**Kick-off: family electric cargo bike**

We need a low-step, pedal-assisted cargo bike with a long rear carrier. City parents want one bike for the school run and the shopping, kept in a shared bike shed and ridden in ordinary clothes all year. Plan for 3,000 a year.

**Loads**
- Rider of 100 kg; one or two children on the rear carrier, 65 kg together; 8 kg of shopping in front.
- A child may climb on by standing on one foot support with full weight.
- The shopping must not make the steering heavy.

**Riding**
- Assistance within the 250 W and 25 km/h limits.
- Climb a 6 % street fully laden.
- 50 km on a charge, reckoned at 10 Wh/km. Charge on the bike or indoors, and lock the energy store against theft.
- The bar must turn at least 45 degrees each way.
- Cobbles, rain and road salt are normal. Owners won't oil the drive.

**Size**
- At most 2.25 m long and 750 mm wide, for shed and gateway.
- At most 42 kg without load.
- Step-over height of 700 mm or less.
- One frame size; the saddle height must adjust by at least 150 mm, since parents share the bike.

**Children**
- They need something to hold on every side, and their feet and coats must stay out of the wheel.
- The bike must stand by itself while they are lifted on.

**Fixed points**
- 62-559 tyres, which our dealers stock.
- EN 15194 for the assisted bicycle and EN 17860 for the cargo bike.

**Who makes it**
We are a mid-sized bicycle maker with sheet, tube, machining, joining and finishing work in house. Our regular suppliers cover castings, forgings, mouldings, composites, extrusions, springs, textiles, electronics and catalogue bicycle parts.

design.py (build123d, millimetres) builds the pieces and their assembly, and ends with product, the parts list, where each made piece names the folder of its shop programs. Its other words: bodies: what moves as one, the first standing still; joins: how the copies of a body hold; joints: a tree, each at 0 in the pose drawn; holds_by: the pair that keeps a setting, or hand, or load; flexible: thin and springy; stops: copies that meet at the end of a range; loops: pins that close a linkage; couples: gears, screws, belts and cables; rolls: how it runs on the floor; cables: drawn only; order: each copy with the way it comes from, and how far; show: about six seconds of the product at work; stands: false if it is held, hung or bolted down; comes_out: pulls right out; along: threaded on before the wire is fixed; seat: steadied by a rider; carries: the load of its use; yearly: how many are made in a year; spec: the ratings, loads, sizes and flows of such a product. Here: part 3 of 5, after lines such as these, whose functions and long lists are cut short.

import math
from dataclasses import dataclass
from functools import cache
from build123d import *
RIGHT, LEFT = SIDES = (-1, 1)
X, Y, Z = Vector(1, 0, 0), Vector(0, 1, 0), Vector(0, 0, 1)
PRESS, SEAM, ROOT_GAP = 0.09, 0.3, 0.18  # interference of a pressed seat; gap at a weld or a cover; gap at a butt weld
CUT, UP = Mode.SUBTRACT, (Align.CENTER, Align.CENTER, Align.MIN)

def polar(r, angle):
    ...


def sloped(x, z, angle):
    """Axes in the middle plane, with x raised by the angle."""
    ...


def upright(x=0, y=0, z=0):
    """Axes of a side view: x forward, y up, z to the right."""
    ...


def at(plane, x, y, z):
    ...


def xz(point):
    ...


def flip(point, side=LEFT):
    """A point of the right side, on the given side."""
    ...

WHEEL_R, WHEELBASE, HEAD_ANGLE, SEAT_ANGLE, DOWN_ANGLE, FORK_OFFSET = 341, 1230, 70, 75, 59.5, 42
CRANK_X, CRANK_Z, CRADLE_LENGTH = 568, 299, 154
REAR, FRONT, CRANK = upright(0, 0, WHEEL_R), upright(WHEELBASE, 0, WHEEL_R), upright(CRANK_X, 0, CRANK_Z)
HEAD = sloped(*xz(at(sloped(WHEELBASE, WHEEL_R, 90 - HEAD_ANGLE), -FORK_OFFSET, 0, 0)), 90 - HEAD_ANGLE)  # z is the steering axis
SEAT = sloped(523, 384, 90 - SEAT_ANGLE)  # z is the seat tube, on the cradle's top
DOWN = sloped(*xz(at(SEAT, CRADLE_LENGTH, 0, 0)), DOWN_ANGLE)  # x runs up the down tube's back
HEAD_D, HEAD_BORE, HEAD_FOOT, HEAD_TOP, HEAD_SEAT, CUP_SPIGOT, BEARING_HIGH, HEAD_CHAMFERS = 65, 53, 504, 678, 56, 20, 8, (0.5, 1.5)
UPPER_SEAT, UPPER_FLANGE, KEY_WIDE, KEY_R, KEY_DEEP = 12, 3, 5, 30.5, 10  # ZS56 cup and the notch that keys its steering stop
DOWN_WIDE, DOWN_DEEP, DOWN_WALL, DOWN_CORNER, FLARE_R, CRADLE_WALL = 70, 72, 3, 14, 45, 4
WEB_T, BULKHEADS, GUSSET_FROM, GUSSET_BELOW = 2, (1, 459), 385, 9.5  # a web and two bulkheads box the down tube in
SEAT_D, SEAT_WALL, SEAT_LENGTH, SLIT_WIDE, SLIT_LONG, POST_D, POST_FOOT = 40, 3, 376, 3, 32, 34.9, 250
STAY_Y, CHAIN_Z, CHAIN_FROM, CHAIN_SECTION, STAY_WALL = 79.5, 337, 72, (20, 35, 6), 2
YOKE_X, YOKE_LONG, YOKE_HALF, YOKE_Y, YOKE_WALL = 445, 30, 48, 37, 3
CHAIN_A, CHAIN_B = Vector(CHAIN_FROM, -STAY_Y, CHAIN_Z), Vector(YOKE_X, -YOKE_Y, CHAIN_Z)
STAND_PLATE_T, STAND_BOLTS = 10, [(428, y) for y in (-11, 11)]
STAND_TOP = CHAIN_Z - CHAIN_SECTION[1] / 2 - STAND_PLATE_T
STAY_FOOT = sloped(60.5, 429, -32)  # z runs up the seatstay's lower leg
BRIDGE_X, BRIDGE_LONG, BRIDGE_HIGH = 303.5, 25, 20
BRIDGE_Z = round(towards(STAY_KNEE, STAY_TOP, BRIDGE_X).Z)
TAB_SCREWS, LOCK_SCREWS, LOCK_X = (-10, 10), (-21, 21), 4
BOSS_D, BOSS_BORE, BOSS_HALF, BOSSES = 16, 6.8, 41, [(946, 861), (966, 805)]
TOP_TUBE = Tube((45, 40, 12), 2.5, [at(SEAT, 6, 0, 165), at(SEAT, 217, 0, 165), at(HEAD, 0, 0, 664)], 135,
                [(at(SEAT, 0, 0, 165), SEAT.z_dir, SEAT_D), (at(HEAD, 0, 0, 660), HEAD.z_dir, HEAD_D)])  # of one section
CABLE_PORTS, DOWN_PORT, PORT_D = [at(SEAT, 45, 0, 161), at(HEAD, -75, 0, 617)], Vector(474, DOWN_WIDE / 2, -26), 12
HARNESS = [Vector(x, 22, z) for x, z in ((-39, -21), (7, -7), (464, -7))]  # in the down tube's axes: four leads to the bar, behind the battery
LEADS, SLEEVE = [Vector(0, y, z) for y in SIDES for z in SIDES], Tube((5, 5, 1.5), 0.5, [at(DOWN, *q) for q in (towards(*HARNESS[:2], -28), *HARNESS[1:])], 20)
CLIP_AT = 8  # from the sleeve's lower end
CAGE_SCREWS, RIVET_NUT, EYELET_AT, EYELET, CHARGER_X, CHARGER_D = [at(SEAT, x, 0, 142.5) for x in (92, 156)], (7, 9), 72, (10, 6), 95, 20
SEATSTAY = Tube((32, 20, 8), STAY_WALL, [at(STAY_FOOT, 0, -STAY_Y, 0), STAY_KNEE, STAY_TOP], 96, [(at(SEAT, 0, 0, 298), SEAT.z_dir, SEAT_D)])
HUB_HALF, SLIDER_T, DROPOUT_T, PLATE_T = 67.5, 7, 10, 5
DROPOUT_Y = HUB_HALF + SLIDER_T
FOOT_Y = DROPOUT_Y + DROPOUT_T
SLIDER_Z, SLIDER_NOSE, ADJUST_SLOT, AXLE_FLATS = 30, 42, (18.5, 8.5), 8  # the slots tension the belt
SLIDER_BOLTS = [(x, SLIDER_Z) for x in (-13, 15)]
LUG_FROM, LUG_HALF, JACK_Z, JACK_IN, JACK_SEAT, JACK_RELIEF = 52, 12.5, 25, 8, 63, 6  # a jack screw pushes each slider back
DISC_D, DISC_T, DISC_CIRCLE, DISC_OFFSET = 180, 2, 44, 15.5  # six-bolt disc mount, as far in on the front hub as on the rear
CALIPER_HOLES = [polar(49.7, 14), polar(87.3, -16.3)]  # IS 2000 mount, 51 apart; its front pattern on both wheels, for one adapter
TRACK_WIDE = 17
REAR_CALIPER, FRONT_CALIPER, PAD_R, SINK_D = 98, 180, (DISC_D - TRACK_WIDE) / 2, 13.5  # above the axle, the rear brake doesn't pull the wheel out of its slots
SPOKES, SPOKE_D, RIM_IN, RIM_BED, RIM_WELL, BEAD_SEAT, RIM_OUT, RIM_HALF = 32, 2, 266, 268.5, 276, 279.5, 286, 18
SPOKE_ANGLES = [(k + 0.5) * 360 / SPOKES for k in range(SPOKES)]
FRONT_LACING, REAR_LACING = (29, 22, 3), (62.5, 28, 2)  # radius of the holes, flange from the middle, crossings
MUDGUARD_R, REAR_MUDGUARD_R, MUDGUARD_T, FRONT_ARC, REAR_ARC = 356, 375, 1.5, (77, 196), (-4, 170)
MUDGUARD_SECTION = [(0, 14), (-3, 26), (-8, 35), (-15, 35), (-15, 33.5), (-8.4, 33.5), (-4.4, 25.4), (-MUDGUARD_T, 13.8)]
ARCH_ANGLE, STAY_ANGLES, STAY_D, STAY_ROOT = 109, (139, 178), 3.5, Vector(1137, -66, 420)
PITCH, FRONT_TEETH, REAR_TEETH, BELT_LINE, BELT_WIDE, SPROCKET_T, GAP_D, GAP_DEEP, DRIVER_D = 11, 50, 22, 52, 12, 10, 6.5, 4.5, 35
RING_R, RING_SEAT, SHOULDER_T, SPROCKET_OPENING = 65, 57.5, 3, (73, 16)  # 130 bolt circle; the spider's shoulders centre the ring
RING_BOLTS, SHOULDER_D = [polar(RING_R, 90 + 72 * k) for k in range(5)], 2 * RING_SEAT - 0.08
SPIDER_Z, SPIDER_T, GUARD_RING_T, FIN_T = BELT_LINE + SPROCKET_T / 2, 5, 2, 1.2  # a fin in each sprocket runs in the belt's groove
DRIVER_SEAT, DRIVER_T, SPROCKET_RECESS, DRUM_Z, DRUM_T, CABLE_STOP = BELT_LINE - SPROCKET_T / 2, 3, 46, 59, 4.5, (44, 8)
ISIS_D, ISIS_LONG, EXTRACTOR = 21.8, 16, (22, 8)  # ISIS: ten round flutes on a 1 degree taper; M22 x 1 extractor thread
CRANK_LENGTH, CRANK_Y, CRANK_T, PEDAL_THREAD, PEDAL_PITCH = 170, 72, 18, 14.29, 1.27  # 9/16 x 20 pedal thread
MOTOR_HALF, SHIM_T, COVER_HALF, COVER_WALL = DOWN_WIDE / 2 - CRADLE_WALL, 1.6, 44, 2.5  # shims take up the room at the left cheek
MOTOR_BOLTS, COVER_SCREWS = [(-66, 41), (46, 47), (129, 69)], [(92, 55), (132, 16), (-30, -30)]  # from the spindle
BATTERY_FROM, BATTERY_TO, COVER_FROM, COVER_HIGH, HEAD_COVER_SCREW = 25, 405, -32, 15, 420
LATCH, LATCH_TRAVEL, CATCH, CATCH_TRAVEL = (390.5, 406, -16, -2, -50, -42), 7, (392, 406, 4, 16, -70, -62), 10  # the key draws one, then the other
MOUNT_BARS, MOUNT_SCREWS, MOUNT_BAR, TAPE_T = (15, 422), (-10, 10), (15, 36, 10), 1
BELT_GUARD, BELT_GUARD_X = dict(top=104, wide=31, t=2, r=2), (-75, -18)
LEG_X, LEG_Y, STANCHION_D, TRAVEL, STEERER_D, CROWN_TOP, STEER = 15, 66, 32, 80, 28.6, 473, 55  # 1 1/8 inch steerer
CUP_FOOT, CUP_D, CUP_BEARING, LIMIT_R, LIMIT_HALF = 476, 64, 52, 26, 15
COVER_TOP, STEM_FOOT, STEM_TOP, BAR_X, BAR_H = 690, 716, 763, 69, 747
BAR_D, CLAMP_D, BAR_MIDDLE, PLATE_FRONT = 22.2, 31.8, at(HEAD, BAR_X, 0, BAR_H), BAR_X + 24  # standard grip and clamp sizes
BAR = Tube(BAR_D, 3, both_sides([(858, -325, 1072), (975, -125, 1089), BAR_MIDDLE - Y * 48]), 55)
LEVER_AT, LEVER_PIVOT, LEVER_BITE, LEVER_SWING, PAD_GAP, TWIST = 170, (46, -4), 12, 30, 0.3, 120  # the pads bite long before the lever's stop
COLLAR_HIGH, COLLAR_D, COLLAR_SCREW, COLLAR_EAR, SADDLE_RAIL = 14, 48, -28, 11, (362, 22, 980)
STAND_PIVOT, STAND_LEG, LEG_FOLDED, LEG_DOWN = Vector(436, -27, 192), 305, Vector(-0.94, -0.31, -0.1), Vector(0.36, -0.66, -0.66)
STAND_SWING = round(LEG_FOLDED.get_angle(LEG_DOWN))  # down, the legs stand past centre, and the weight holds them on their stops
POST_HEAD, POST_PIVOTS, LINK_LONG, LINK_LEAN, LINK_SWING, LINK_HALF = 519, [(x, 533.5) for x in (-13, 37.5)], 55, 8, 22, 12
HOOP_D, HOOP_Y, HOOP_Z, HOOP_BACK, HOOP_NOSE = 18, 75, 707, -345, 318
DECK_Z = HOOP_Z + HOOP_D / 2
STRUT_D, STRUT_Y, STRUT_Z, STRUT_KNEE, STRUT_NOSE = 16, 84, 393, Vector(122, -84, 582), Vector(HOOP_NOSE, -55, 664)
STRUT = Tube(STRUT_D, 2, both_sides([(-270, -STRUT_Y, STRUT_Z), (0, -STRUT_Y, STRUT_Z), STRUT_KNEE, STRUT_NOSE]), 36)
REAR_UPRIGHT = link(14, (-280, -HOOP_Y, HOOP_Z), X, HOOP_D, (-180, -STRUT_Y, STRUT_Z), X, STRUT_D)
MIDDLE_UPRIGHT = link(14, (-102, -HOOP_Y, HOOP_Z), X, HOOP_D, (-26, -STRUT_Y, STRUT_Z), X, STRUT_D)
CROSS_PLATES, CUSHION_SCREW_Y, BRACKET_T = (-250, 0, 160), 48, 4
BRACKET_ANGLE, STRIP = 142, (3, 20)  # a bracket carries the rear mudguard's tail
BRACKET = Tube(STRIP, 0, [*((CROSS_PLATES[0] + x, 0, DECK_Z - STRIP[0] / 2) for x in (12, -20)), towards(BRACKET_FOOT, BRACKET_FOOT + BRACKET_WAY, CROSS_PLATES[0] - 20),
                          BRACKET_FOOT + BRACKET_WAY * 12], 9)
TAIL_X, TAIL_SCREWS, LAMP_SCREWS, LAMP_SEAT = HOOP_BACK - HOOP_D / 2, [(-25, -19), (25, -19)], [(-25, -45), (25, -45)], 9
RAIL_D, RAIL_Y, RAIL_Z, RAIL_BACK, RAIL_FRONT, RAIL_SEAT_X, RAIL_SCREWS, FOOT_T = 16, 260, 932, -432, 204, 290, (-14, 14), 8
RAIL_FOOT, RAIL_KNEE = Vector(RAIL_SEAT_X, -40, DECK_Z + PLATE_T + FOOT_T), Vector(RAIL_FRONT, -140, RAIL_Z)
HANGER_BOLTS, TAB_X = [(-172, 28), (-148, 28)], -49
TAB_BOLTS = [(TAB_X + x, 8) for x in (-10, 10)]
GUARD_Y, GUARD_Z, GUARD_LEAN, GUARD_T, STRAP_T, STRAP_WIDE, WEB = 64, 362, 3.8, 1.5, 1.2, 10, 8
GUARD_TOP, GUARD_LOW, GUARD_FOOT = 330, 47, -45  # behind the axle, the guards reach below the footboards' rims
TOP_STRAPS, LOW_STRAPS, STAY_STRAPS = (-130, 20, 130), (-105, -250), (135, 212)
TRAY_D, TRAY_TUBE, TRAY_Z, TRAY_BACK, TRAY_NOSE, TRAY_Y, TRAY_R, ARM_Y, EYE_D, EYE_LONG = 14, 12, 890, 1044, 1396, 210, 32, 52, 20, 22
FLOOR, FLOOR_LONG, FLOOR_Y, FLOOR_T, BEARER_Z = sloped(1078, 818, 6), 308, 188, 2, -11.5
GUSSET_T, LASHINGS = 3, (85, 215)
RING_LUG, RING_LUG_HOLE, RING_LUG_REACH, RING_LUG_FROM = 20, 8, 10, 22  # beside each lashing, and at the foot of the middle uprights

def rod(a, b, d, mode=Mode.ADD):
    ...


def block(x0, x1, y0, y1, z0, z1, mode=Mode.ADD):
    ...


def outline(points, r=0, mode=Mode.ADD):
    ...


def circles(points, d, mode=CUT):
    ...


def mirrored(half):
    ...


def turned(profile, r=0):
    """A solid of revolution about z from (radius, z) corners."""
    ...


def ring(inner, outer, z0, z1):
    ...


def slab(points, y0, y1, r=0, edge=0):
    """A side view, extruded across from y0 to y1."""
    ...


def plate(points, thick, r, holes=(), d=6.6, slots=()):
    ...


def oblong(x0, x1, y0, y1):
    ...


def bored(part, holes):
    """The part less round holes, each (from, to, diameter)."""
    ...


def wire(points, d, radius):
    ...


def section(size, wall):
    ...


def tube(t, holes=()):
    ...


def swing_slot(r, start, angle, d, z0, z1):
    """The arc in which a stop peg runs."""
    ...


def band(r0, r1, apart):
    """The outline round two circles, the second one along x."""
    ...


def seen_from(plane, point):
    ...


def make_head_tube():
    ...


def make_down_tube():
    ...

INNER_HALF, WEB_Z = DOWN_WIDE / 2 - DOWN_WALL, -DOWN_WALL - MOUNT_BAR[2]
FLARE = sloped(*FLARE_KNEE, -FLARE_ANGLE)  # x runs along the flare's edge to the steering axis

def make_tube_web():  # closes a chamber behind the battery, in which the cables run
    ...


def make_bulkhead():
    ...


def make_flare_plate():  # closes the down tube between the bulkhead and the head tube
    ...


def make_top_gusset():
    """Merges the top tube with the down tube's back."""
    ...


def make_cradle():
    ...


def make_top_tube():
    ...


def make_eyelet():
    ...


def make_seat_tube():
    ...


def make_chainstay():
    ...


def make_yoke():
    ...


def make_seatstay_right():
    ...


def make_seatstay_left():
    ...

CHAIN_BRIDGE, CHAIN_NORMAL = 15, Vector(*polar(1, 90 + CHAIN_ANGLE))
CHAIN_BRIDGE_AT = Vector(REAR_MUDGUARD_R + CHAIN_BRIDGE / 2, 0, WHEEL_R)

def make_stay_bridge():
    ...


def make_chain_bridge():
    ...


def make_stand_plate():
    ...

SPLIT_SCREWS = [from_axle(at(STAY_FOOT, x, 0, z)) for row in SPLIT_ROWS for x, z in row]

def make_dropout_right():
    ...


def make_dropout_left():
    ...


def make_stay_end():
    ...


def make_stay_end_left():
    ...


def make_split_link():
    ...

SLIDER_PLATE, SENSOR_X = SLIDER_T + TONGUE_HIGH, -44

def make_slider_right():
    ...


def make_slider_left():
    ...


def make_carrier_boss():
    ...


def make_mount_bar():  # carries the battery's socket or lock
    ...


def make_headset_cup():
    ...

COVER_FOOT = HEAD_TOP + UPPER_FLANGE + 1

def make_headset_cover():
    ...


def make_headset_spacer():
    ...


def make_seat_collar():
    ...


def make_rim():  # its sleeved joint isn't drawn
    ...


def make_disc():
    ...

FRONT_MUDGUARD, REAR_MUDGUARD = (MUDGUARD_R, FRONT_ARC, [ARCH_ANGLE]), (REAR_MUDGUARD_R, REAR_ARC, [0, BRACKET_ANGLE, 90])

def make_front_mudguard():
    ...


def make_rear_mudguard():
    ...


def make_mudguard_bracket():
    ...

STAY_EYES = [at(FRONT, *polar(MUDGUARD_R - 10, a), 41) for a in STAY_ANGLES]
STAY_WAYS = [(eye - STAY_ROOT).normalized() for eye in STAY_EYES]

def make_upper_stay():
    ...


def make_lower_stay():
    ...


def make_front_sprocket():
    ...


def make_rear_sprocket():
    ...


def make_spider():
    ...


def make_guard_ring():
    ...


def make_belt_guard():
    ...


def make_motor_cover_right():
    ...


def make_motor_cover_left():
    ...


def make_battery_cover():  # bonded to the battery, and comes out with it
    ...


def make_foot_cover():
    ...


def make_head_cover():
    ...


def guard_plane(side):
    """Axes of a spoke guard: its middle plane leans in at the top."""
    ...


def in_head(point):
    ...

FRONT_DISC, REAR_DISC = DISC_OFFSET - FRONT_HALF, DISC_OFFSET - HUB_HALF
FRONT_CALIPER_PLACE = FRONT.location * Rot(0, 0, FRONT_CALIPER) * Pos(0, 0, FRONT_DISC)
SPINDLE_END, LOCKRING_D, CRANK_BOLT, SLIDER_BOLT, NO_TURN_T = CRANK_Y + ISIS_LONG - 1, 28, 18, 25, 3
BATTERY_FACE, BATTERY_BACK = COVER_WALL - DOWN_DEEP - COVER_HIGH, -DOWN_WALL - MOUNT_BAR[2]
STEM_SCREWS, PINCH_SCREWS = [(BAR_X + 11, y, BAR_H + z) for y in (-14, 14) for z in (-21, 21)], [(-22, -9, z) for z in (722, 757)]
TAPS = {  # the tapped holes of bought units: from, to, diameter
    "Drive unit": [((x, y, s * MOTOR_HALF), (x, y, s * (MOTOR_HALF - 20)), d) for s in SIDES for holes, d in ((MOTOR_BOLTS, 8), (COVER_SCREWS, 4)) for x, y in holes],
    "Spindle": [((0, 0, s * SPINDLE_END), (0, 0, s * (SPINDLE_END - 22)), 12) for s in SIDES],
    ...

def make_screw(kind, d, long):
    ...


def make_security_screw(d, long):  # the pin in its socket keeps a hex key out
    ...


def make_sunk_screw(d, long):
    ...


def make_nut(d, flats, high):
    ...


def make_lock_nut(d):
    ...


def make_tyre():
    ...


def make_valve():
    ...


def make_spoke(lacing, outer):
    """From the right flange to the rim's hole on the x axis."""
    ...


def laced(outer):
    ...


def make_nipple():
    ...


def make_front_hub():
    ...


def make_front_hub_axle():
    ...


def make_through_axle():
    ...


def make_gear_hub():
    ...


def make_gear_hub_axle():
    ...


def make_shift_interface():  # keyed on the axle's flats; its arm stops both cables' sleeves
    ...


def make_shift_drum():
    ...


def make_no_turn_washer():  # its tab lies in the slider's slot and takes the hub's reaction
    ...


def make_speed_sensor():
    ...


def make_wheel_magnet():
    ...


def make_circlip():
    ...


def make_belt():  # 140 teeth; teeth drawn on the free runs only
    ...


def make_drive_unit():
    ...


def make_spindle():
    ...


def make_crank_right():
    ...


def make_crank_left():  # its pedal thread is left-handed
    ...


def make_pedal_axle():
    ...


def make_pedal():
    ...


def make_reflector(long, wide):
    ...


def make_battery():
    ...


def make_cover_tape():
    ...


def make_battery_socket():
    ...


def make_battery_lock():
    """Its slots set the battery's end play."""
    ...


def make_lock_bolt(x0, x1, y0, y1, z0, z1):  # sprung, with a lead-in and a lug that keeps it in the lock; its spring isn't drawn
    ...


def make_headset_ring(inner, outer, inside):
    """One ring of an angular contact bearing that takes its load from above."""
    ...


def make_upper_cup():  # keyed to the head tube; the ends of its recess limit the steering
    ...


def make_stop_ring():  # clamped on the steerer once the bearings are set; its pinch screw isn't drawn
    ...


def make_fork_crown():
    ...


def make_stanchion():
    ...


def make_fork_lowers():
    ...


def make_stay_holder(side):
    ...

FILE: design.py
def make_mudguard_bridge(k):
    """A clip over the mudguard, with an eye for the stay on each side."""
    own = (FRONT.location * Rot(0, 0, STAY_ANGLES[k])).inverse()
    eyes = [[(own * Pos(flip(STAY_EYES[k] + STAY_WAYS[k] * along, s))).position for along in (-5, 5)] for s in SIDES]
    with BuildPart() as p:
        with BuildSketch(Plane.XZ.rotated((0, 0, -1.5))):
            outline(mirrored([(MUDGUARD_R + r, z) for r, z in [(-15, 37), (-7, 37), (-1, 27), (2, 14.5)]]))
            outline(mirrored([(MUDGUARD_R + r, z) for r, z in [(-16, 35), *MUDGUARD_SECTION[2::-1]]]), mode=CUT)
        revolve(revolution_arc=3)
        for a, b in eyes:
            rod(a, b, 10)
    return bored(p.part, [(a + (a - b), b + (b - a), STAY_D - PRESS) for a, b in eyes])

def make_caliper():  # drawn as one with its adapter
    with BuildPart() as p:
        with BuildSketch(Plane.XY.offset(-DISC_OFFSET)):
            outline([(71, -18), (96, -32), (110, -18), (110, 18), (96, 32), (71, 18)], 6)
        extrude(amount=DISC_OFFSET + 12)
        with BuildSketch(Plane.XY.offset(-DISC_OFFSET)):
            outline([(40, 6), (64, -12), (76, -33), (95, -33), (95, 33), (67, 33), (40, 18)], 6)
        extrude(amount=11)
        rod((0, 0, -DISC_T - 1), (0, 0, 1), DISC_D + 4, CUT)
        rod((PAD_R, 0, -10), (PAD_R, 0, 10 - DISC_T), TRACK_WIDE + 0.1, CUT)
    return bored(p.part, TAPS["Caliper"])


def make_brake_pad():  # with its piston
    return ring(0, TRACK_WIDE, -10, -DISC_T - PAD_GAP)


def make_handlebar():
    """Butted: it swells from the outer bends to the clamp."""
    with BuildLine() as line:
        FilletPolyline(*BAR.path(), radius=BAR.radius)
    runs = line.line.wires()[0].order_edges()
    shares = [0, 0, 0, 0.7, 1, 1, 0.7, 0, 0, 0]
    ends = [*(run.location_at(0) for run in runs), runs[-1].location_at(1)]
    with BuildPart() as p:
        for inset, mode in ((0, Mode.ADD), (BAR.wall, CUT)):
            rings = [Face(Wire.make_circle((BAR_D + k * (CLAMP_D - BAR_D)) / 2 - inset, Plane(end))) for k, end in zip(shares, ends)]
            for k, run in enumerate(runs):
                sweep(rings[k:k + 2], run, multisection=True, mode=mode)
    return p.part

def bar_clamp(x0, x1):
    with BuildPart() as p:
        rod((BAR_X, -21, BAR_H), (BAR_X, 21, BAR_H), CLAMP_D + 9)
        add(slab(oblong(BAR_X - 14, BAR_X + 11, BAR_H - 26.5, BAR_H + 26.5), -21, 21, 4))
        add(slab(oblong(BAR_X, PLATE_FRONT, BAR_H - 11, BAR_H + 11), -21, 21, 4))
        block(x0, x1, -40, 40, 700, 800, Mode.INTERSECT)
    return p.part

def make_stem():  # its angle joint is drawn as one with it
    with BuildPart() as p:
        add(ring(0, 42, STEM_FOOT, STEM_TOP))
        add(bar_clamp(0, BAR_X - 0.5))
        for s in SIDES:
            with BuildSketch(upright(2, s * 22 + 3, 741)):
                add(band(19, 11, 50), rotation=6)
            extrude(amount=6)
        block(15, BAR_X - 14, -20, 20, 742, 757)
        add(slab(oblong(-28, -10, STEM_FOOT, STEM_TOP), -9, 9, 3))
        block(-30, 0, -1, 1, STEM_FOOT, STEM_TOP, CUT)
    return bored(p.part, [((0, 0, STEM_FOOT), (0, 0, STEM_TOP), STEERER_D), ((BAR_X, -40, BAR_H), (BAR_X, 40, BAR_H), CLAMP_D),
                          *(((2, s * 22, 741), (2, s * 26, 741), 12) for s in SIDES), *TAPS["Stem"],
                          *(hole for x, y, z in PINCH_SCREWS for hole in (((x, y, z), (x, 0, z), 5.5), ((x, y, z), (x, -30, z), 9)))])


def make_stem_plate():
    return bored(bar_clamp(BAR_X + 0.5, 100), [((BAR_X, -40, BAR_H), (BAR_X, 40, BAR_H), CLAMP_D), *((q, (BAR_X, *q[1:]), 6.6) for q in STEM_SCREWS),
                                               *((q, (PLATE_FRONT, *q[1:]), 10.5) for q in STEM_SCREWS), *TAPS["Stem plate"]])


LAMP = Plane(in_head((1026, 0, 1015)), z_dir=in_head(HEAD.origin + X))


def make_headlamp():
    with BuildPart() as p:
        add(LAMP.location * turned([(0, 0), (13, 0), (21, 14), (22, 38), (19, 40), (19, 38), (0, 38)]))
        block(PLATE_FRONT, PLATE_FRONT + 3, -6, 6, BAR_H - 38, BAR_H + 7)
    return bored(p.part, [((PLATE_FRONT, 0, BAR_H), (PLATE_FRONT + 3, 0, BAR_H), 4.5)])


def make_lamp_lens():
    return turned([(0, 38), (19, 38), (19, 40), (8, 42), (0, 42)])


def make_display():
    with BuildPart() as p:
        add(ring(6.6, 36, STEM_TOP, STEM_TOP + 4))
        add(slab([(12, STEM_TOP), (12, STEM_TOP + 4), (40, 783), (50, 783), (22, STEM_TOP)], -9, 9))
        add(slab([(36, 780), (92, 774), (97, 786), (36, 792)], -27, 27, 3, 2))
    return p.part


def grip_plane(side, along=0, dip=0):
    """Axes on the bar, measured from its end: z inward, x forward and dipped."""
    a, b = (flip(q, side) for q in BAR.points[:2])
    way = (b - a).normalized()
    level = way.cross(Z).normalized() * -side
    c, s = polar(1, dip)
    return Plane(a + way * along, x_dir=level * c + way.cross(level) * -side * s, z_dir=way)


def make_grip(long):
    with BuildPart() as p:
        add(turned([(0, -4), (15, -4), (17.5, -2), (17.5, 6), (16, 7), (16, long), (0.485 * BAR_D, long), (0.485 * BAR_D, 0), (0, 0)]))
        with Locations(*[Pos(0, 0, z) * Rot(0, 30, 0) for z in (20, 28, 36)]):
            Torus(17.5, 1, mode=CUT)
    return p.part


def make_shifter():
    with BuildPart() as p:
        add(turned([(BAR_D / 2, 96), (15, 96), (15, 98), (13, 98), (13, 128.1), (24, 128.1), (22, 136), (21, 152), (15, 158), (BAR_D / 2, 158)]))
        rod((17, 0, 123), (17, 0, 129), 3)
        add(slab([(10, 132), (34, 138), (36, 160), (24, 160), (10, 152)], -9, 9, 3))
    return bored(p.part, [((0, 0, 90), (0, 0, 170), BAR_D)])


def make_twist_grip():
    with BuildPart() as p:
        add(turned([(13.05, 98.1), (17.5, 98.1), (19, 120), (22, 128), (13.05, 128)]))
        add(swing_slot(17, -TWIST / 2, TWIST, 3, 122.5, 128), mode=CUT)
        with Locations((0, 0, 109)):
            with PolarLocations(19, 10):
                Box(3, 2, 16, mode=CUT)
    return p.part


def make_lever_body():
    """In the lever's plane: x forward from the bar, y along the bar."""
    x, y = LEVER_PIVOT
    with BuildPart() as p:
        rod((0, -7, 0), (0, 7, 0), 30)
        with BuildSketch():
            outline([(10, -7), (x - 8, y - 11), (x + 11, y - 9), (x + 11, 18), (x, 44), (26, 44), (22, 12), (10, 7)], 3)
        extrude(amount=9, both=True)
        block(x - 16, x + 14, y - 14, y + 12, -5.1, 5.1, CUT)
        rod((x, y, -6), (x, y, 6), 5)
        rod((x + 7, y, -6), (x + 7, y, 6), 2.5)
        rod((35, 44, 0), (35, 62, 0), 9)
    return bored(p.part, [((0, -8, 0), (0, 8, 0), BAR_D)])


def make_lever_blade():
    with BuildPart() as p:
        with BuildSketch():
            Circle(10.5)
            outline([(-6, -4), (8, 4), (22, -22), (26, -50), (44, -108), (38, -110), (17, -52), (10, -26)], 2)
            Circle(2.55, mode=CUT)
        extrude(amount=5, both=True)
        with Locations((41, -109)):
            Sphere(6.5)
        add(swing_slot(7, 0, LEVER_SWING, 2.5, -5, 5), mode=CUT)
    return p.part


def make_bell():
    with BuildPart() as p:
        rod((0, 0, -6), (0, 0, 6), 28)
        rod((0, 0, 0), (20, 0, 0), 11)
        with Locations(Rot(0, 90, 0)):
            add(turned([(0, 18), (15, 18), (17, 23), (16, 26), (17.5, 27), (16, 44), (0, 45)], 0.8))
        block(24, 36, -4, 4, -23, -14)
    return bored(p.part, [((0, 0, -8), (0, 0, 8), BAR_D)])


def make_remote():
    with BuildPart() as p:
        rod((0, 0, -8), (0, 0, 8), 30)
        with BuildSketch(Plane.YZ.offset(12)):
            RectangleRounded(48, 30, 7)
        extrude(amount=15)
        with BuildSketch(Plane.YZ.offset(27)):
            with GridLocations(15, 13, 3, 2):
                RectangleRounded(11, 9, 2)
        extrude(amount=1.5)
    return bored(p.part, [((0, 0, -16), (0, 0, 16), BAR_D)])


SADDLE_BOLT = (SADDLE_RAIL[0], SADDLE_RAIL[2] - 10)
POST_DROP = POST_HEAD - SEAT_LENGTH
LINK_PLACES = [upright(x, 0, z).location * Rot(0, 0, 90 + LINK_LEAN) for x, z in POST_PIVOTS]  # x runs up the link
HEAD_PIVOTS = [xz((place * Pos(LINK_LONG, 0, 0)).position) for place in LINK_PLACES]


def cross_link(pivots):
    """One level bar of the parallelogram, with its pins."""
    with BuildPart() as p:
        with BuildSketch(upright(pivots[0][0], 0, pivots[0][1])):
            add(band(8.5, 8.5, math.dist(*pivots)))
        extrude(amount=LINK_HALF, both=True)
        with Locations(*[upright(x, 0, z) for x, z in pivots]):
            add(turned(mirrored([(0, 21), (5.5, 21), (5.5, 19.1), (3.5, 19.1)])))
    return p.part


def make_seatpost():  # its elastomer block is drawn as one with it
    with BuildPart() as p:
        add(turned([(14.5, POST_FOOT), (POST_D / 2, POST_FOOT), (POST_D / 2, POST_HEAD), (SEAT_D / 2, POST_HEAD), (SEAT_D / 2, POST_HEAD + 4), (0, POST_HEAD + 4),
                    (0, POST_HEAD - 4), (14.5, POST_HEAD - 4)]))
        add(slab(oblong(-12, 15, POST_HEAD, POST_PIVOTS[0][1]), -LINK_HALF, LINK_HALF))
        add(cross_link(POST_PIVOTS))
        add(slab(oblong(-5, 12, POST_PIVOTS[0][1], 570), -LINK_HALF, LINK_HALF, 4))
        with Locations(*[place * Rot(0, 0, LINK_SWING / 2) for place in LINK_PLACES]):  # stop pegs
            Box(17, 7, 2 * LINK_HALF, align=(Align.MIN, Align.CENTER, Align.CENTER))
            with Locations((14, 0, 0)):
                Cylinder(1.5, 36)
    return p.part


def make_post_link():
    with BuildPart() as p:
        with BuildSketch():
            add(band(9, 9, LINK_LONG))
            circles([(0, 0), (LINK_LONG, 0)], 7.1)
        extrude(amount=19, both=True)
        for x0, x1 in ((-10, 20), (LINK_LONG - 20, LINK_LONG + 10)):
            block(x0, x1, -10, 10, -LINK_HALF - 0.1, LINK_HALF + 0.1, CUT)
        add(swing_slot(14, -LINK_SWING / 2, LINK_SWING, 3, -19, 19), mode=CUT)
    return p.part


def make_post_head():
    x, z = seen_from(SEAT, (SADDLE_BOLT[0], 0, SADDLE_BOLT[1]))
    with BuildPart() as p:
        add(cross_link(HEAD_PIVOTS))
        add(slab([*HEAD_PIVOTS, (x + 14, z), (x - 12, z)], -LINK_HALF, LINK_HALF))
        add(slab(oblong(x - 12, x + 14, z - 9, z + 13), 3.5 - SADDLE_RAIL[1], SADDLE_RAIL[1] - 3.5, 3))
    return bored(p.part, [((x, -30, z), (x, 30, z), 9)])


def make_saddle_clamp():
    with BuildPart() as p:
        add(plate(oblong(-15, 15, -8, 17), 8, 6, [(0, 0)], 9))
        rod((-20, 10, 2.5), (20, 10, 2.5), 7, CUT)
        block(-20, 20, 6.5, 13.5, 0, 2.5, CUT)
    return p.part


SADDLE = [(-128, 40, 14, 38), (-118, 130, 36, 38), (-90, 166, 44, 38), (-45, 150, 42, 37), (0, 92, 38, 37), (55, 56, 34, 41), (110, 46, 32, 43), (132, 34, 26, 40),
          (140, 12, 10, 36)]  # x, wide, high, z


def make_saddle():
    with BuildPart() as p:
        for x, wide, high, z in SADDLE:
            with BuildSketch(Plane((x, 0, z), x_dir=Y, z_dir=X)):
                Ellipse(wide / 2, high / 2)
        loft()
        for s in SIDES:
            y = s * SADDLE_RAIL[1]
            add(wire([(-92, 1.6 * y, 28), (-50, y, 0), (42, y, 0), (98, 0.3 * y, 40)], 7, 15))
    return p.part


def leg_plane(side):
    a, b = flip(LEG_FOLDED, side), flip(LEG_DOWN, side)
    return Plane(flip(STAND_PIVOT, side), x_dir=a, z_dir=a.cross(b))


def make_stand_head():
    own = Pos(-STAND_PIVOT.X, 0, -STAND_TOP)
    drop = STAND_PIVOT.Z - STAND_TOP
    with BuildPart() as p:
        add(slab(oblong(-22, 24, -9, 0), -24, 24, 2))
        add(slab([(-18, 0), (-16, drop + 30), (0, drop - 10), (22, drop - 10), (20, 0)], -20, 20, 4, 3))
        for s in SIDES:
            with Locations(own * leg_plane(s).location):
                Cylinder(20, 30)
        for s in SIDES:
            with Locations(own * leg_plane(s).location):
                Cylinder(20.5, 18.2, mode=CUT)
                add(swing_slot(34, 0, STAND_SWING, 30, -11.5, 11.5), mode=CUT)
                Cylinder(5, 20)
                with Locations((-13, 0, 0)):
                    Cylinder(2.5, 20)
    return bored(p.part, TAPS["Stand head"])


def make_stand_leg():
    with BuildPart() as p:
        with BuildSketch():
            add(band(20, 10, 50))
            Circle(5.05, mode=CUT)
            outline([(STAND_LEG - 30, 0), (STAND_LEG - 27, 25), (STAND_LEG - 3, 10), (STAND_LEG - 3, 0)], 2)  # the shoe's heel
        extrude(amount=9, both=True)
        rod((40, 0, 0), (STAND_LEG - 90, 0, 0), 22)
        with Locations(Rot(0, 90, 0)):
            add(turned([(0, STAND_LEG - 90), (12.5, STAND_LEG - 90), (13, STAND_LEG - 22), (15, STAND_LEG - 16), (12, STAND_LEG), (0, STAND_LEG)], 1.5))
        add(swing_slot(13, 180 - STAND_SWING, STAND_SWING, 5, -9, 9), mode=CUT)
    return p.part


def make_frame_lock():  # drawn open, its bolt inside
    with BuildPart() as p:
        with BuildSketch(sloped(0, -36, 24)):  # its tips reach inside the rim
            outline(mirrored([(2, 37), (-148, 37), (-148, 49), (16, 49), (36, 25)]), 5)
        extrude(amount=12, both=True)
        fillet([e for f in p.faces().sort_by(SortBy.AREA)[-2:] for e in f.edges()], 3)
        block(-4, 12, -27, 27, -30, 0)
        rod((-22, -53, -46), (-22, -45, -46), 15)
    return bored(p.part, [hole for y in LOCK_SCREWS for hole in (((LOCK_X, y, 0), (LOCK_X, y, -10), 5.5), ((LOCK_X, y, -10), (LOCK_X, y, -60), 10))])


def make_grommet():
    r = PORT_D / 2
    return turned([(r - 1, -DOWN_WALL - 1.5), (r + 0.8, -DOWN_WALL - 0.2), (r + 0.15, -DOWN_WALL - 0.2), (r + 0.15, 0), (r + 2.5, 0), (r + 2, 2), (r - 1, 2.5)])


def make_harness_sleeve():  # shrunk on the leads; it keeps them off the edges of cradle and web
    return tube(SLEEVE)


def make_harness_clip():  # stuck inside the cradle's left cheek, it holds the sleeve clear of the cradle's edge
    foot, half = MOTOR_HALF - HARNESS[0].Y, SLEEVE.size[0] / 2
    with BuildPart() as p:
        block(-7, 7, -7, 7, foot - 1, foot)
        block(-4, 4, -half - 1, half + 1, -half - 1, foot)
        block(-4, 4, 0.1 - half, half - 0.1, -half, half, CUT)
        block(-4, 4, 0.8 - half, half - 0.8, -half - 1, 0, CUT)
    return p.part


def make_rivet_nut():  # its bulge behind the tube's wall isn't drawn
    d, long = RIVET_NUT
    return turned([(2.5, 1 - long), (d / 2, 1 - long), (d / 2, 0), (5, 0), (5, 1), (2.5, 1)])


def make_charging_socket():
    with BuildPart() as p:
        add(plate(oblong(-27, 27, -14, 14), 4, 10))
        fillet(p.faces().sort_by(Axis.Z)[-1].edges(), 1.5)
        rod((0, 0, 0), (0, 0, -16), 1.03 * CHARGER_D)
        rod((0, 0, -CRADLE_WALL), (0, 0, -CRADLE_WALL - 2), CHARGER_D + 2)
    return p.part


def make_plug():
    bore = STRUT_D / 2 - STRUT.wall + PRESS / 2
    return turned([(0, -2.5), (STRUT_D / 2 - 1.5, -2.5), (STRUT_D / 2, -1), (STRUT_D / 2, 0), (bore, 0), (bore, 7), (bore - 1, 9), (0, 9)])


def make_tail_lamp():  # 50 mm lamp mount
    holes = [hole for x, y in LAMP_SCREWS for hole in (((x, y, 0), (x, y, LAMP_SEAT), 5.5), ((x, y, LAMP_SEAT), (x, y, 16), 10.5))]
    return bored(plate(oblong(-33, 33, -57, -33), 16, 8), holes)


def make_strap(held, r, apart, angle=0):
    """A band round a tube of that section and round a web of radius r."""
    with BuildPart() as p:
        with BuildSketch(mode=Mode.PRIVATE) as inner:
            RectangleRounded(*held) if isinstance(held, tuple) else Circle(held / 2)
            circles([polar(apart, angle)], 2 * r, Mode.ADD)
            make_hull()
        with BuildSketch():
            add(offset(inner.sketch, STRAP_T, mode=Mode.PRIVATE))
            add(inner.sketch, mode=CUT)
        extrude(amount=STRAP_WIDE / 2, both=True)
    return p.part


def strapped(side, x, edge, centre, along=X):
    """Axes of the strap that ties the guard's edge at x to a tube, and how far the two lie apart."""
    web, middle = at(guard_plane(side), x, edge, 0), flip(centre, side)
    way = flip(along, side).normalized()
    middle += way * (web - middle).dot(way)
    return Plane(middle, x_dir=web - middle, z_dir=way * -side), (web - middle).length


WEB_R = math.hypot(WEB, GUARD_T) / 2
TOP_TIES = [strapped(s, x, GUARD_TOP - WEB / 2, (0, -HOOP_Y, HOOP_Z)) for s in SIDES for x in TOP_STRAPS]
LOW_TIES = [strapped(s, x, GUARD_LOW + WEB / 2, (0, -STRUT_Y, STRUT_Z)) for x in LOW_STRAPS for s in SIDES]
STAY_TIES = [[strapped(s, x, WEB / 2, CHAIN_A, CHAIN_B - CHAIN_A) for s in SIDES] for x in STAY_STRAPS]


def make_stay_strap(k):
    plane, apart = STAY_TIES[k][0]
    return make_strap(CHAIN_SECTION, WEB_R + 0.15, apart, 90 - math.degrees(math.asin(plane.x_dir.dot(CHAIN_NORMAL))))


LASH_SPAN = math.hypot(FLOOR_Y - ARM_Y, BEARER_Z)


def make_lashing():
    with BuildPart() as p:
        with BuildSketch():
            section(TRAY_D + 2 * STRAP_T, STRAP_T)
            with Locations((LASH_SPAN, 0)):
                section(TRAY_TUBE + 2 * STRAP_T, STRAP_T)
            outline(oblong(0, LASH_SPAN, -TRAY_D / 2 - STRAP_T, -TRAY_D / 2))
            outline(oblong(LASH_SPAN - 2, LASH_SPAN, -TRAY_D / 2, -TRAY_TUBE / 2 - 0.5))
        extrude(amount=10, both=True)
    return p.part


def make_stowed_strap():
    """A lashing strap wound round the right rear upright, its tail under the buckle."""
    with BuildPart() as p:
        with BuildSketch(Plane.XY.offset(25)):
            SlotOverall(34, REAR_UPRIGHT.size + 2 * STRAP_T)
            SlotOverall(34 - 2 * STRAP_T, REAR_UPRIGHT.size, mode=CUT)
        extrude(amount=170)
        block(-8, 8, 8, 16, 70, 70 + STRAP_T)
        block(-10, 10, 16, 16 + STRAP_T, 70, 125)
    return p.part


def make_buckle():
    with BuildPart() as p:
        add(slab(oblong(55, 90, -13, 13), -18, -5, 3, 1.5))
        block(50, 95, -TRAY_D / 2 - STRAP_T, -TRAY_D / 2, -10, 10, CUT)
    return p.part


# ---- Places
def on(point, way):
    """The place of a screw, nut or washer that stands on the point, facing that way."""
    return Plane(Vector(point), z_dir=way).location


def beside(side, y, thick=0, x=0, z=WHEEL_R):
    """The place of a side plate whose inner face is y from the middle."""
    return upright(x, side * y + (side > 0) * thick, z).location


def outward(points, y, sides=SIDES, x=0, z=WHEEL_R, facing=1):
    return [on((x + px, s * y, z + pz), Y * s * facing) for s in sides for px, pz in points]


def across(x, z):
    """The place of a plate across the bike, its thickness running backward from x."""
    return Plane((x, 0, z), x_dir=-Y, z_dir=-X).location


def lever_plane(side):
    g = grip_plane(side, LEVER_AT, 28)
    return Plane(g.origin, x_dir=g.x_dir, z_dir=g.x_dir.cross(g.z_dir))


head, seat, down, crank, rear, front = (p.location for p in (HEAD, SEAT, DOWN, CRANK, REAR, FRONT))
WHEELS = [(rear, REAR_DISC), (front, FRONT_DISC)]
CRANKS = [crank * Rot(0, turn, 0) * Pos(0, 0, CRANK_Y + CRANK_T / 2) for turn in (0, 180)]
PEDALS = [c * Pos(CRANK_LENGTH, 0, CRANK_T / 2) for c in CRANKS]
CALIPERS = [rear * Rot(0, 0, REAR_CALIPER) * Pos(0, 0, REAR_DISC), FRONT_CALIPER_PLACE]
PADS = [c * Pos(PAD_R, 0, 0) * turn for c in CALIPERS for turn in (Pos(), Pos(0, 0, -DISC_T) * Rot(180, 0, 0))]
SPLITS = [STAY_FOOT.location * Rot(0, 0, 90 + 90 * s) * Pos(0, -STAY_Y, 0) for s in SIDES]
LEVERS = [lever_plane(s).location for s in SIDES]

LASHED = [FLOOR.location * Pos(x, 0, 0) * Rot(0, 0, 90 + 90 * s) * Plane((0, -FLOOR_Y, 0), x_dir=(0, FLOOR_Y - ARM_Y, BEARER_Z),
        z_dir=X).location for s in SIDES for x in LASHINGS]

RING_LUGS = [*(FLOOR.location * Plane((x + RING_LUG_FROM, s * ARM_Y, BEARER_Z - TRAY_TUBE / 2), x_dir=-Z, z_dir=Y).location for s in SIDES for x in LASHINGS),
             *(MIDDLE_UPRIGHT.place(s) * Plane((-MIDDLE_UPRIGHT.size / 2, 0, MIDDLE_UPRIGHT.path()[1].Z - 35), x_dir=-X, z_dir=Y).location for s in SIDES)]
GROMMETS = [*(on(CABLE_PORTS[k] + Y * s * TOP_TUBE.size[1] / 2, Y * s) for k, s in ((0, RIGHT), (0, LEFT), (1, LEFT))), down * on(DOWN_PORT, Y)]
COVERS, CUSHION = down * Pos(0, 0, -DOWN_DEEP), Pos(0, 0, DECK_Z + PLATE_T)
RAIL_BOLTS = [*(on((RAIL_SEAT_X, y, RAIL_FOOT.Z), Z) for y in RAIL_SCREWS), *(on((TAIL_X - 2 * BRACKET_T, y, HOOP_Z + z), -X) for y, z in TAIL_SCREWS)]
BOARD_BOLTS = outward(HANGER_BOLTS + TAB_BOLTS, FOOT_Y + 2 * FOOT_T)
MUDGUARD_SCREWS = [w * on((*polar(r - MUDGUARD_T, a), 0), (*polar(-1, a), 0)) for w, (r, _, angles) in ((front, FRONT_MUDGUARD), (rear, REAR_MUDGUARD)) for a in angles]
SADDLE_CHEEKS = [Plane((SADDLE_BOLT[0], s * (SADDLE_RAIL[1] - 2.5), SADDLE_BOLT[1]), x_dir=X * -s, z_dir=Y * s).location for s in SIDES]

if __name__ == "__main__":
    def copies(part, places):
        return [place * part for place in places]

    def pair(part, t):
        return copies(part, [t.place(s) for s in SIDES])

    def cap(d, long, places):
        return copies(make_screw("ISO4762", d, long), places)

    def button(d, long, places):
        return copies(make_screw("ISO7380", d, long), places)

    assembly = Compound(children=[
        head * Pos(0, 0, HEAD_FOOT) * make_head_tube(),  # Head tube
        down * make_down_tube(),  # Down tube
        down * Pos(0, 0, WEB_Z) * make_tube_web(),  # Tube web
        *copies(make_bulkhead(), [down * Plane.YZ.offset(x).location for x in BULKHEADS]),  # Bulkhead
        down * FLARE.location * Pos(0, 0, 1) * make_flare_plate(),  # Flare plate
        *copies(make_top_gusset(), [down * beside(s, TOP_TUBE.size[1] / 2, GUSSET_T, z=0) for s in SIDES]),  # Top gusset
        seat * make_cradle(),  # Motor cradle
        TOP_TUBE.place() * make_top_tube(),  # Top tube
        *copies(make_rivet_nut(), [on(q, -SEAT.z_dir) for q in CAGE_SCREWS]),  # Rivet nut
        *button(5, 8, [on(q - SEAT.z_dir, -SEAT.z_dir) for q in CAGE_SCREWS]),  # Cage screw
        *copies(make_grommet(), GROMMETS),  # Grommet
        SLEEVE.place() * make_harness_sleeve(),  # Harness sleeve
        Plane(at(SLEEVE.plane(), 0, 0, CLIP_AT), x_dir=SLEEVE.plane().z_dir, z_dir=Y).location * make_harness_clip(),  # Harness clip
        seat * make_seat_tube(),  # Seat tube
        seat * on((-SEAT_D / 2, 0, EYELET_AT), -X) * make_eyelet(),  # Eyelet
        seat * Pos(CHARGER_X, 0, 0) * make_charging_socket(),  # Charging socket
        upright(YOKE_X + YOKE_LONG / 2, 0, CHAIN_Z).location * make_yoke(),  # Yoke
        *copies(make_chainstay(), [Plane(flip(CHAIN_A, s), x_dir=flip(CHAIN_B - CHAIN_A, s), z_dir=Z * -s).location for s in SIDES]),  # Chainstay
        SEATSTAY.place() * make_seatstay_right(),  # Seatstay right
        SEATSTAY.other_hand().place() * make_seatstay_left(),  # Seatstay left
        Pos(BRIDGE_X, 0, BRIDGE_Z) * make_stay_bridge(),  # Stay bridge
        Pos(CHAIN_BRIDGE_AT) * make_chain_bridge(),  # Chain bridge
        Pos(STAND_BOLTS[0][0], 0, STAND_TOP) * make_stand_plate(),  # Stand plate
        beside(RIGHT, STAY_Y) * make_dropout_right(),  # Dropout right
        beside(LEFT, STAY_Y) * make_dropout_left(),  # Dropout left
        SPLITS[0] * make_stay_end(),  # Stay end
        SPLITS[1] * make_stay_end_left(),  # Stay end left
        SPLITS[0] * make_split_link(),  # Split link
        *button(6, 16, outward(SPLIT_SCREWS, HUB_HALF, [RIGHT], facing=-1)),  # Split screw
        *copies(make_carrier_boss(), [upright(x, 0, z).location for x, z in BOSSES]),  # Carrier boss
        *copies(make_mount_bar(), [down * Pos(x, 0, -DOWN_WALL - MOUNT_BAR[2] / 2) for x in MOUNT_BARS]),  # Mount bar
        beside(RIGHT, HUB_HALF) * make_slider_right(),  # Slider right
        beside(LEFT, HUB_HALF, SLIDER_PLATE) * make_slider_left(),  # Slider left
        *copies(make_screw("FLANGED", 8, SLIDER_BOLT), outward(SLIDER_BOLTS, FOOT_Y + FOOT_T)),  # Slider bolt
        *button(5, 30, [on((SLIDER_NOSE + 30, s * (STAY_Y - JACK_IN), WHEEL_R + JACK_Z), X) for s in SIDES]),  # Jack screw
        *copies(make_nut(5, 8, 4.7), [on((JACK_SEAT, s * (STAY_Y - JACK_IN), WHEEL_R + JACK_Z), X) for s in SIDES]),  # Jack nut

        crank * make_drive_unit(),  # Drive unit
        crank * make_spindle(),  # Spindle
        *copies(ring(8.4, 16, 0, SHIM_T), [crank * Pos(x, y, -MOTOR_HALF) for x, y in MOTOR_BOLTS]),  # Motor shim
        *button(8, 20, [p * Pos(0, 0, BELT_GUARD["t"] * (k == 0)) for k, p in enumerate(outward(MOTOR_BOLTS, DOWN_WIDE / 2, x=CRANK_X, z=CRANK_Z))]),  # Motor bolt
        crank * Pos(0, 0, DOWN_WIDE / 2) * make_belt_guard(),  # Belt guard
        crank * make_motor_cover_right(),  # Motor cover right
        crank * make_motor_cover_left(),  # Motor cover left
        *button(4, 25, outward(COVER_SCREWS, COVER_HALF, x=CRANK_X, z=CRANK_Z)),  # Motor cover screw
        down * make_battery_socket(),  # Battery socket
        down * make_battery_lock(),  # Battery lock
        down * make_lock_bolt(*LATCH),  # Battery latch
        down * make_lock_bolt(*CATCH),  # Safety catch
        *copies(make_security_screw(5, 16), [down * on((x, y, BATTERY_BACK - 8), -Z) for x in MOUNT_BARS for y in MOUNT_SCREWS]),  # Mount screw
        down * make_battery(),  # Battery
        down * Pos(0, 0, BATTERY_FACE) * make_cover_tape(),  # Cover tape
        COVERS * make_battery_cover(),  # Battery cover
        COVERS * make_head_cover(),  # Head cover
        COVERS * make_foot_cover(),  # Foot cover
        *button(4, 12, [COVERS * on((x, 0, -COVER_HIGH), -Z) for x in (HEAD_COVER_SCREW, MOUNT_BARS[0])]),  # Cover screw

        crank * Pos(0, 0, SPIDER_Z - SHOULDER_T) * make_spider(),  # Spider
        crank * Pos(0, 0, SPIDER_Z - SPROCKET_T) * make_front_sprocket(),  # Front sprocket
        crank * Pos(0, 0, SPIDER_Z + SPIDER_T) * make_guard_ring(),  # Guard ring
        *button(6, 16, [crank * Pos(x, y, SPIDER_Z + SPIDER_T + GUARD_RING_T) for x, y in RING_BOLTS]),  # Sprocket screw
        crank * Pos(0, 0, SPIDER_Z + SPIDER_T) * make_nut(LOCKRING_D, 40, 6),  # Lockring
        CRANKS[0] * make_crank_right(),  # Crank right
        CRANKS[1] * make_crank_left(),  # Crank left
        *copies(make_screw("FLANGED", 12, CRANK_BOLT), [c * Pos(0, 0, ISIS_LONG - CRANK_T / 2) for c in CRANKS]),  # Crank bolt
        *copies(make_pedal_axle(), PEDALS),  # Pedal axle
        *copies(make_pedal(), PEDALS),  # Pedal
        *copies(make_reflector(56, 10), [p * Plane((s * 43, 0, 64), x_dir=Z, z_dir=X * s).location for p in PEDALS for s in SIDES]),  # Pedal reflector
        rear * Rot(0, 0, math.degrees(math.atan2(CRANK_Z - WHEEL_R, CRANK_X))) * Pos(0, 0, BELT_LINE) * make_belt(),  # Belt

        *copies(make_rim(), [rear, front]),  # Rim
        *copies(make_tyre(), [rear, front]),  # Tyre
        *copies(make_valve(), [w * on((0, 40 - RIM_WELL, 0), (0, -1, 0)) for w in (rear, front)]),  # Valve
        *copies(make_spoke(REAR_LACING, True), [rear * p for p in laced(True)]),  # Rear outer spoke
        *copies(make_spoke(REAR_LACING, False), [rear * p for p in laced(False)]),  # Rear inner spoke
        *copies(make_spoke(FRONT_LACING, True), [front * p for p in laced(True)]),  # Front outer spoke
        *copies(make_spoke(FRONT_LACING, False), [front * p for p in laced(False)]),  # Front inner spoke
        *copies(make_nipple(), [w * Rot(0, 0, a) * on((RIM_BED, 0, 0), X) for w in (rear, front) for a in SPOKE_ANGLES]),  # Nipple
        *copies(make_disc(), [w * Pos(0, 0, z - DISC_T) for w, z in WHEELS]),  # Brake disc
        *button(5, 10, [w * on((*polar(DISC_CIRCLE / 2, 60 * k), z - DISC_T - (w is rear and k == 0)), -Z) for w, z in WHEELS for k in range(6)]),  # Disc screw
        rear * Pos(DISC_CIRCLE / 2, 0, REAR_DISC - DISC_T) * Rot(180, 0, 0) * make_wheel_magnet(),  # Wheel magnet
        upright(SENSOR_X, HUB_HALF, WHEEL_R).location * make_speed_sensor(),  # Speed sensor
        *button(4, 16, [on((SENSOR_X, HUB_HALF - 8, WHEEL_R), -Y)]),  # Sensor screw
        rear * make_gear_hub(),  # Gear hub
        rear * make_gear_hub_axle(),  # Gear hub axle
        rear * make_shift_interface(),  # Shift interface
        rear * make_shift_drum(),  # Shift drum
        rear * Pos(0, 0, BELT_LINE) * make_rear_sprocket(),  # Rear sprocket
        rear * Pos(0, 0, DRIVER_SEAT + DRIVER_T) * make_circlip(),  # Circlip
        *copies(make_no_turn_washer(), [Plane((0, s * DROPOUT_Y, WHEEL_R), x_dir=X * -s, z_dir=Y * s).location for s in SIDES]),  # No-turn washer
        *copies(make_nut(10, 16, 8.4), outward([(0, 0)], DROPOUT_Y + NO_TURN_T)),  # Axle nut
        front * make_front_hub(),  # Front hub
        front * make_front_hub_axle(),  # Front hub axle
        front * make_through_axle(),  # Through axle
        *copies(make_caliper(), CALIPERS),  # Caliper
        *copies(make_brake_pad(), PADS),  # Brake pad
        *cap(6, 16, [CALIPERS[1] * on((r, y, -DISC_OFFSET - SLIDER_T), -Z) for r, y in CALIPER_HOLES]),  # Caliper screw
        *copies(make_sunk_screw(6, 16), [CALIPERS[0] * on((r, y, -DISC_OFFSET - SLIDER_T), -Z) for r, y in CALIPER_HOLES]),  # Adapter screw

        head * Pos(0, 0, CUP_FOOT) * make_headset_cup(),  # Headset cup
        head * on((0, 0, CUP_FOOT + BEARING_HIGH), -Z) * make_headset_ring(40, CUP_BEARING, False),  # Lower bearing outer
        head * on((0, 0, CUP_FOOT + BEARING_HIGH), -Z) * make_headset_ring(40, CUP_BEARING, True),  # Lower bearing inner
        head * Pos(0, 0, HEAD_TOP - UPPER_SEAT) * make_upper_cup(),  # Upper bearing outer
        head * Pos(0, 0, HEAD_TOP - UPPER_SEAT) * make_headset_ring(STEERER_D, HEAD_SEAT, True),  # Upper bearing inner
        head * Pos(0, 0, HEAD_TOP - UPPER_SEAT) * make_stop_ring(),  # Stop ring
        head * Pos(0, 0, COVER_FOOT) * make_headset_cover(),  # Headset cover
        head * Pos(0, 0, COVER_TOP) * make_headset_spacer(),  # Headset spacer
        head * make_fork_crown(),  # Fork crown

        *copies(make_stanchion(), [head * Pos(LEG_X, s * LEG_Y) for s in SIDES]),  # Stanchion
        head * make_fork_lowers(),  # Fork lowers

        *copies(make_reflector(88, 11), [head * Plane((LEG_X + 20.5, s * LEG_Y, 195), x_dir=Z, z_dir=X).location for s in SIDES]),  # Fork reflector
        head * make_stem(),  # Stem
        head * make_stem_plate(),  # Stem plate
        *cap(6, 20, [head * on(q, X) for q in STEM_SCREWS]),  # Stem screw
        *cap(5, 16, [head * on(q, -Y) for q in PINCH_SCREWS]),  # Pinch screw
        head * make_display(),  # Display
        *cap(6, 25, [head * Pos(0, 0, STEM_TOP + 4)]),  # Preload screw
        head * make_headlamp(),  # Headlamp
        head * LAMP.location * make_lamp_lens(),  # Lamp lens
        *button(4, 8, [head * on((PLATE_FRONT + 3, 0, BAR_H), X)]),  # Lamp screw
        BAR.place() * make_handlebar(),  # Handlebar
        grip_plane(RIGHT).location * make_grip(95),  # Short grip
        grip_plane(LEFT).location * make_grip(130),  # Long grip
        grip_plane(RIGHT, dip=85).location * make_shifter(),  # Shifter
        grip_plane(RIGHT, dip=85).location * make_twist_grip(),  # Twist grip
        *copies(make_lever_body(), LEVERS),  # Brake lever
        *copies(make_lever_blade(), [p * Pos(*LEVER_PIVOT) for p in LEVERS]),  # Lever blade
        grip_plane(RIGHT, 202, -90).location * make_bell(),  # Bell
        grip_plane(LEFT, 198, -110).location * make_remote(),  # Remote

        front * make_front_mudguard(),  # Front mudguard
        rear * make_rear_mudguard(),  # Rear mudguard
        *button(5, 12, MUDGUARD_SCREWS[:3]),  # Mudguard screw
        *button(5, 8, [MUDGUARD_SCREWS[3], on((CROSS_PLATES[0], 0, DECK_Z - STRIP[0]), -Z)]),  # Crown screw
        BRACKET.place() * make_mudguard_bracket(),  # Mudguard bracket
        MUDGUARD_SCREWS[2] * on((0, 0, -MUDGUARD_T - STRIP[0]), -Z) * make_lock_nut(5),  # Bracket nut
        Pos(STAY_ROOT) * make_stay_holder(RIGHT),  # Stay holder right
        Pos(flip(STAY_ROOT)) * make_stay_holder(LEFT),  # Stay holder left
        *button(5, 16, [on(flip(STAY_ROOT - Y * 5, s), Y * s) for s in SIDES]),  # Holder screw
        front * Rot(0, 0, STAY_ANGLES[0]) * make_mudguard_bridge(0),  # Upper clip
        front * Rot(0, 0, STAY_ANGLES[1]) * make_mudguard_bridge(1),  # Lower clip
        *copies(make_upper_stay(), [on(flip(STAY_ROOT + STAY_WAYS[0] * 26, s), flip(STAY_WAYS[0], s)) for s in SIDES]),  # Upper stay
        *copies(make_lower_stay(), [on(flip(STAY_ROOT + STAY_WAYS[1] * 26, s), flip(STAY_WAYS[1], s)) for s in SIDES]),  # Lower stay

        seat * Pos(0, 0, SEAT_LENGTH - COLLAR_HIGH) * make_seat_collar(),  # Seat collar
        *cap(6, 20, [seat * on((COLLAR_SCREW, -COLLAR_EAR, SEAT_LENGTH - COLLAR_HIGH / 2), -Y)]),  # Collar screw
        seat * make_seatpost(),  # Seatpost
        *copies(make_post_link(), [seat * place for place in LINK_PLACES]),  # Post link
        seat * make_post_head(),  # Post head
        Pos(SADDLE_RAIL[0], 0, SADDLE_RAIL[2]) * make_saddle(),  # Saddle
        *copies(make_saddle_clamp(), SADDLE_CHEEKS),  # Saddle clamp
        *cap(8, 65, [SADDLE_CHEEKS[0] * Pos(0, 0, 8)]),  # Saddle bolt
        SADDLE_CHEEKS[1] * Pos(0, 0, 8) * make_lock_nut(8),  # Saddle nut
        Pos(STAND_PIVOT.X, 0, STAND_TOP) * make_stand_head(),  # Stand head
        *copies(make_stand_leg(), [leg_plane(s).location for s in SIDES]),  # Stand leg
        *cap(8, 25, [Pos(x, y, STAND_TOP + STAND_PLATE_T) for x, y in STAND_BOLTS]),  # Stand bolt
        Pos(BRIDGE_X, 0, BRIDGE_Z - BRIDGE_HIGH / 2) * make_frame_lock(),  # Frame lock
        *cap(5, 20, [on((BRIDGE_X + LOCK_X, y, BRIDGE_Z - BRIDGE_HIGH / 2 - 10), -Z) for y in LOCK_SCREWS]),  # Lock screw
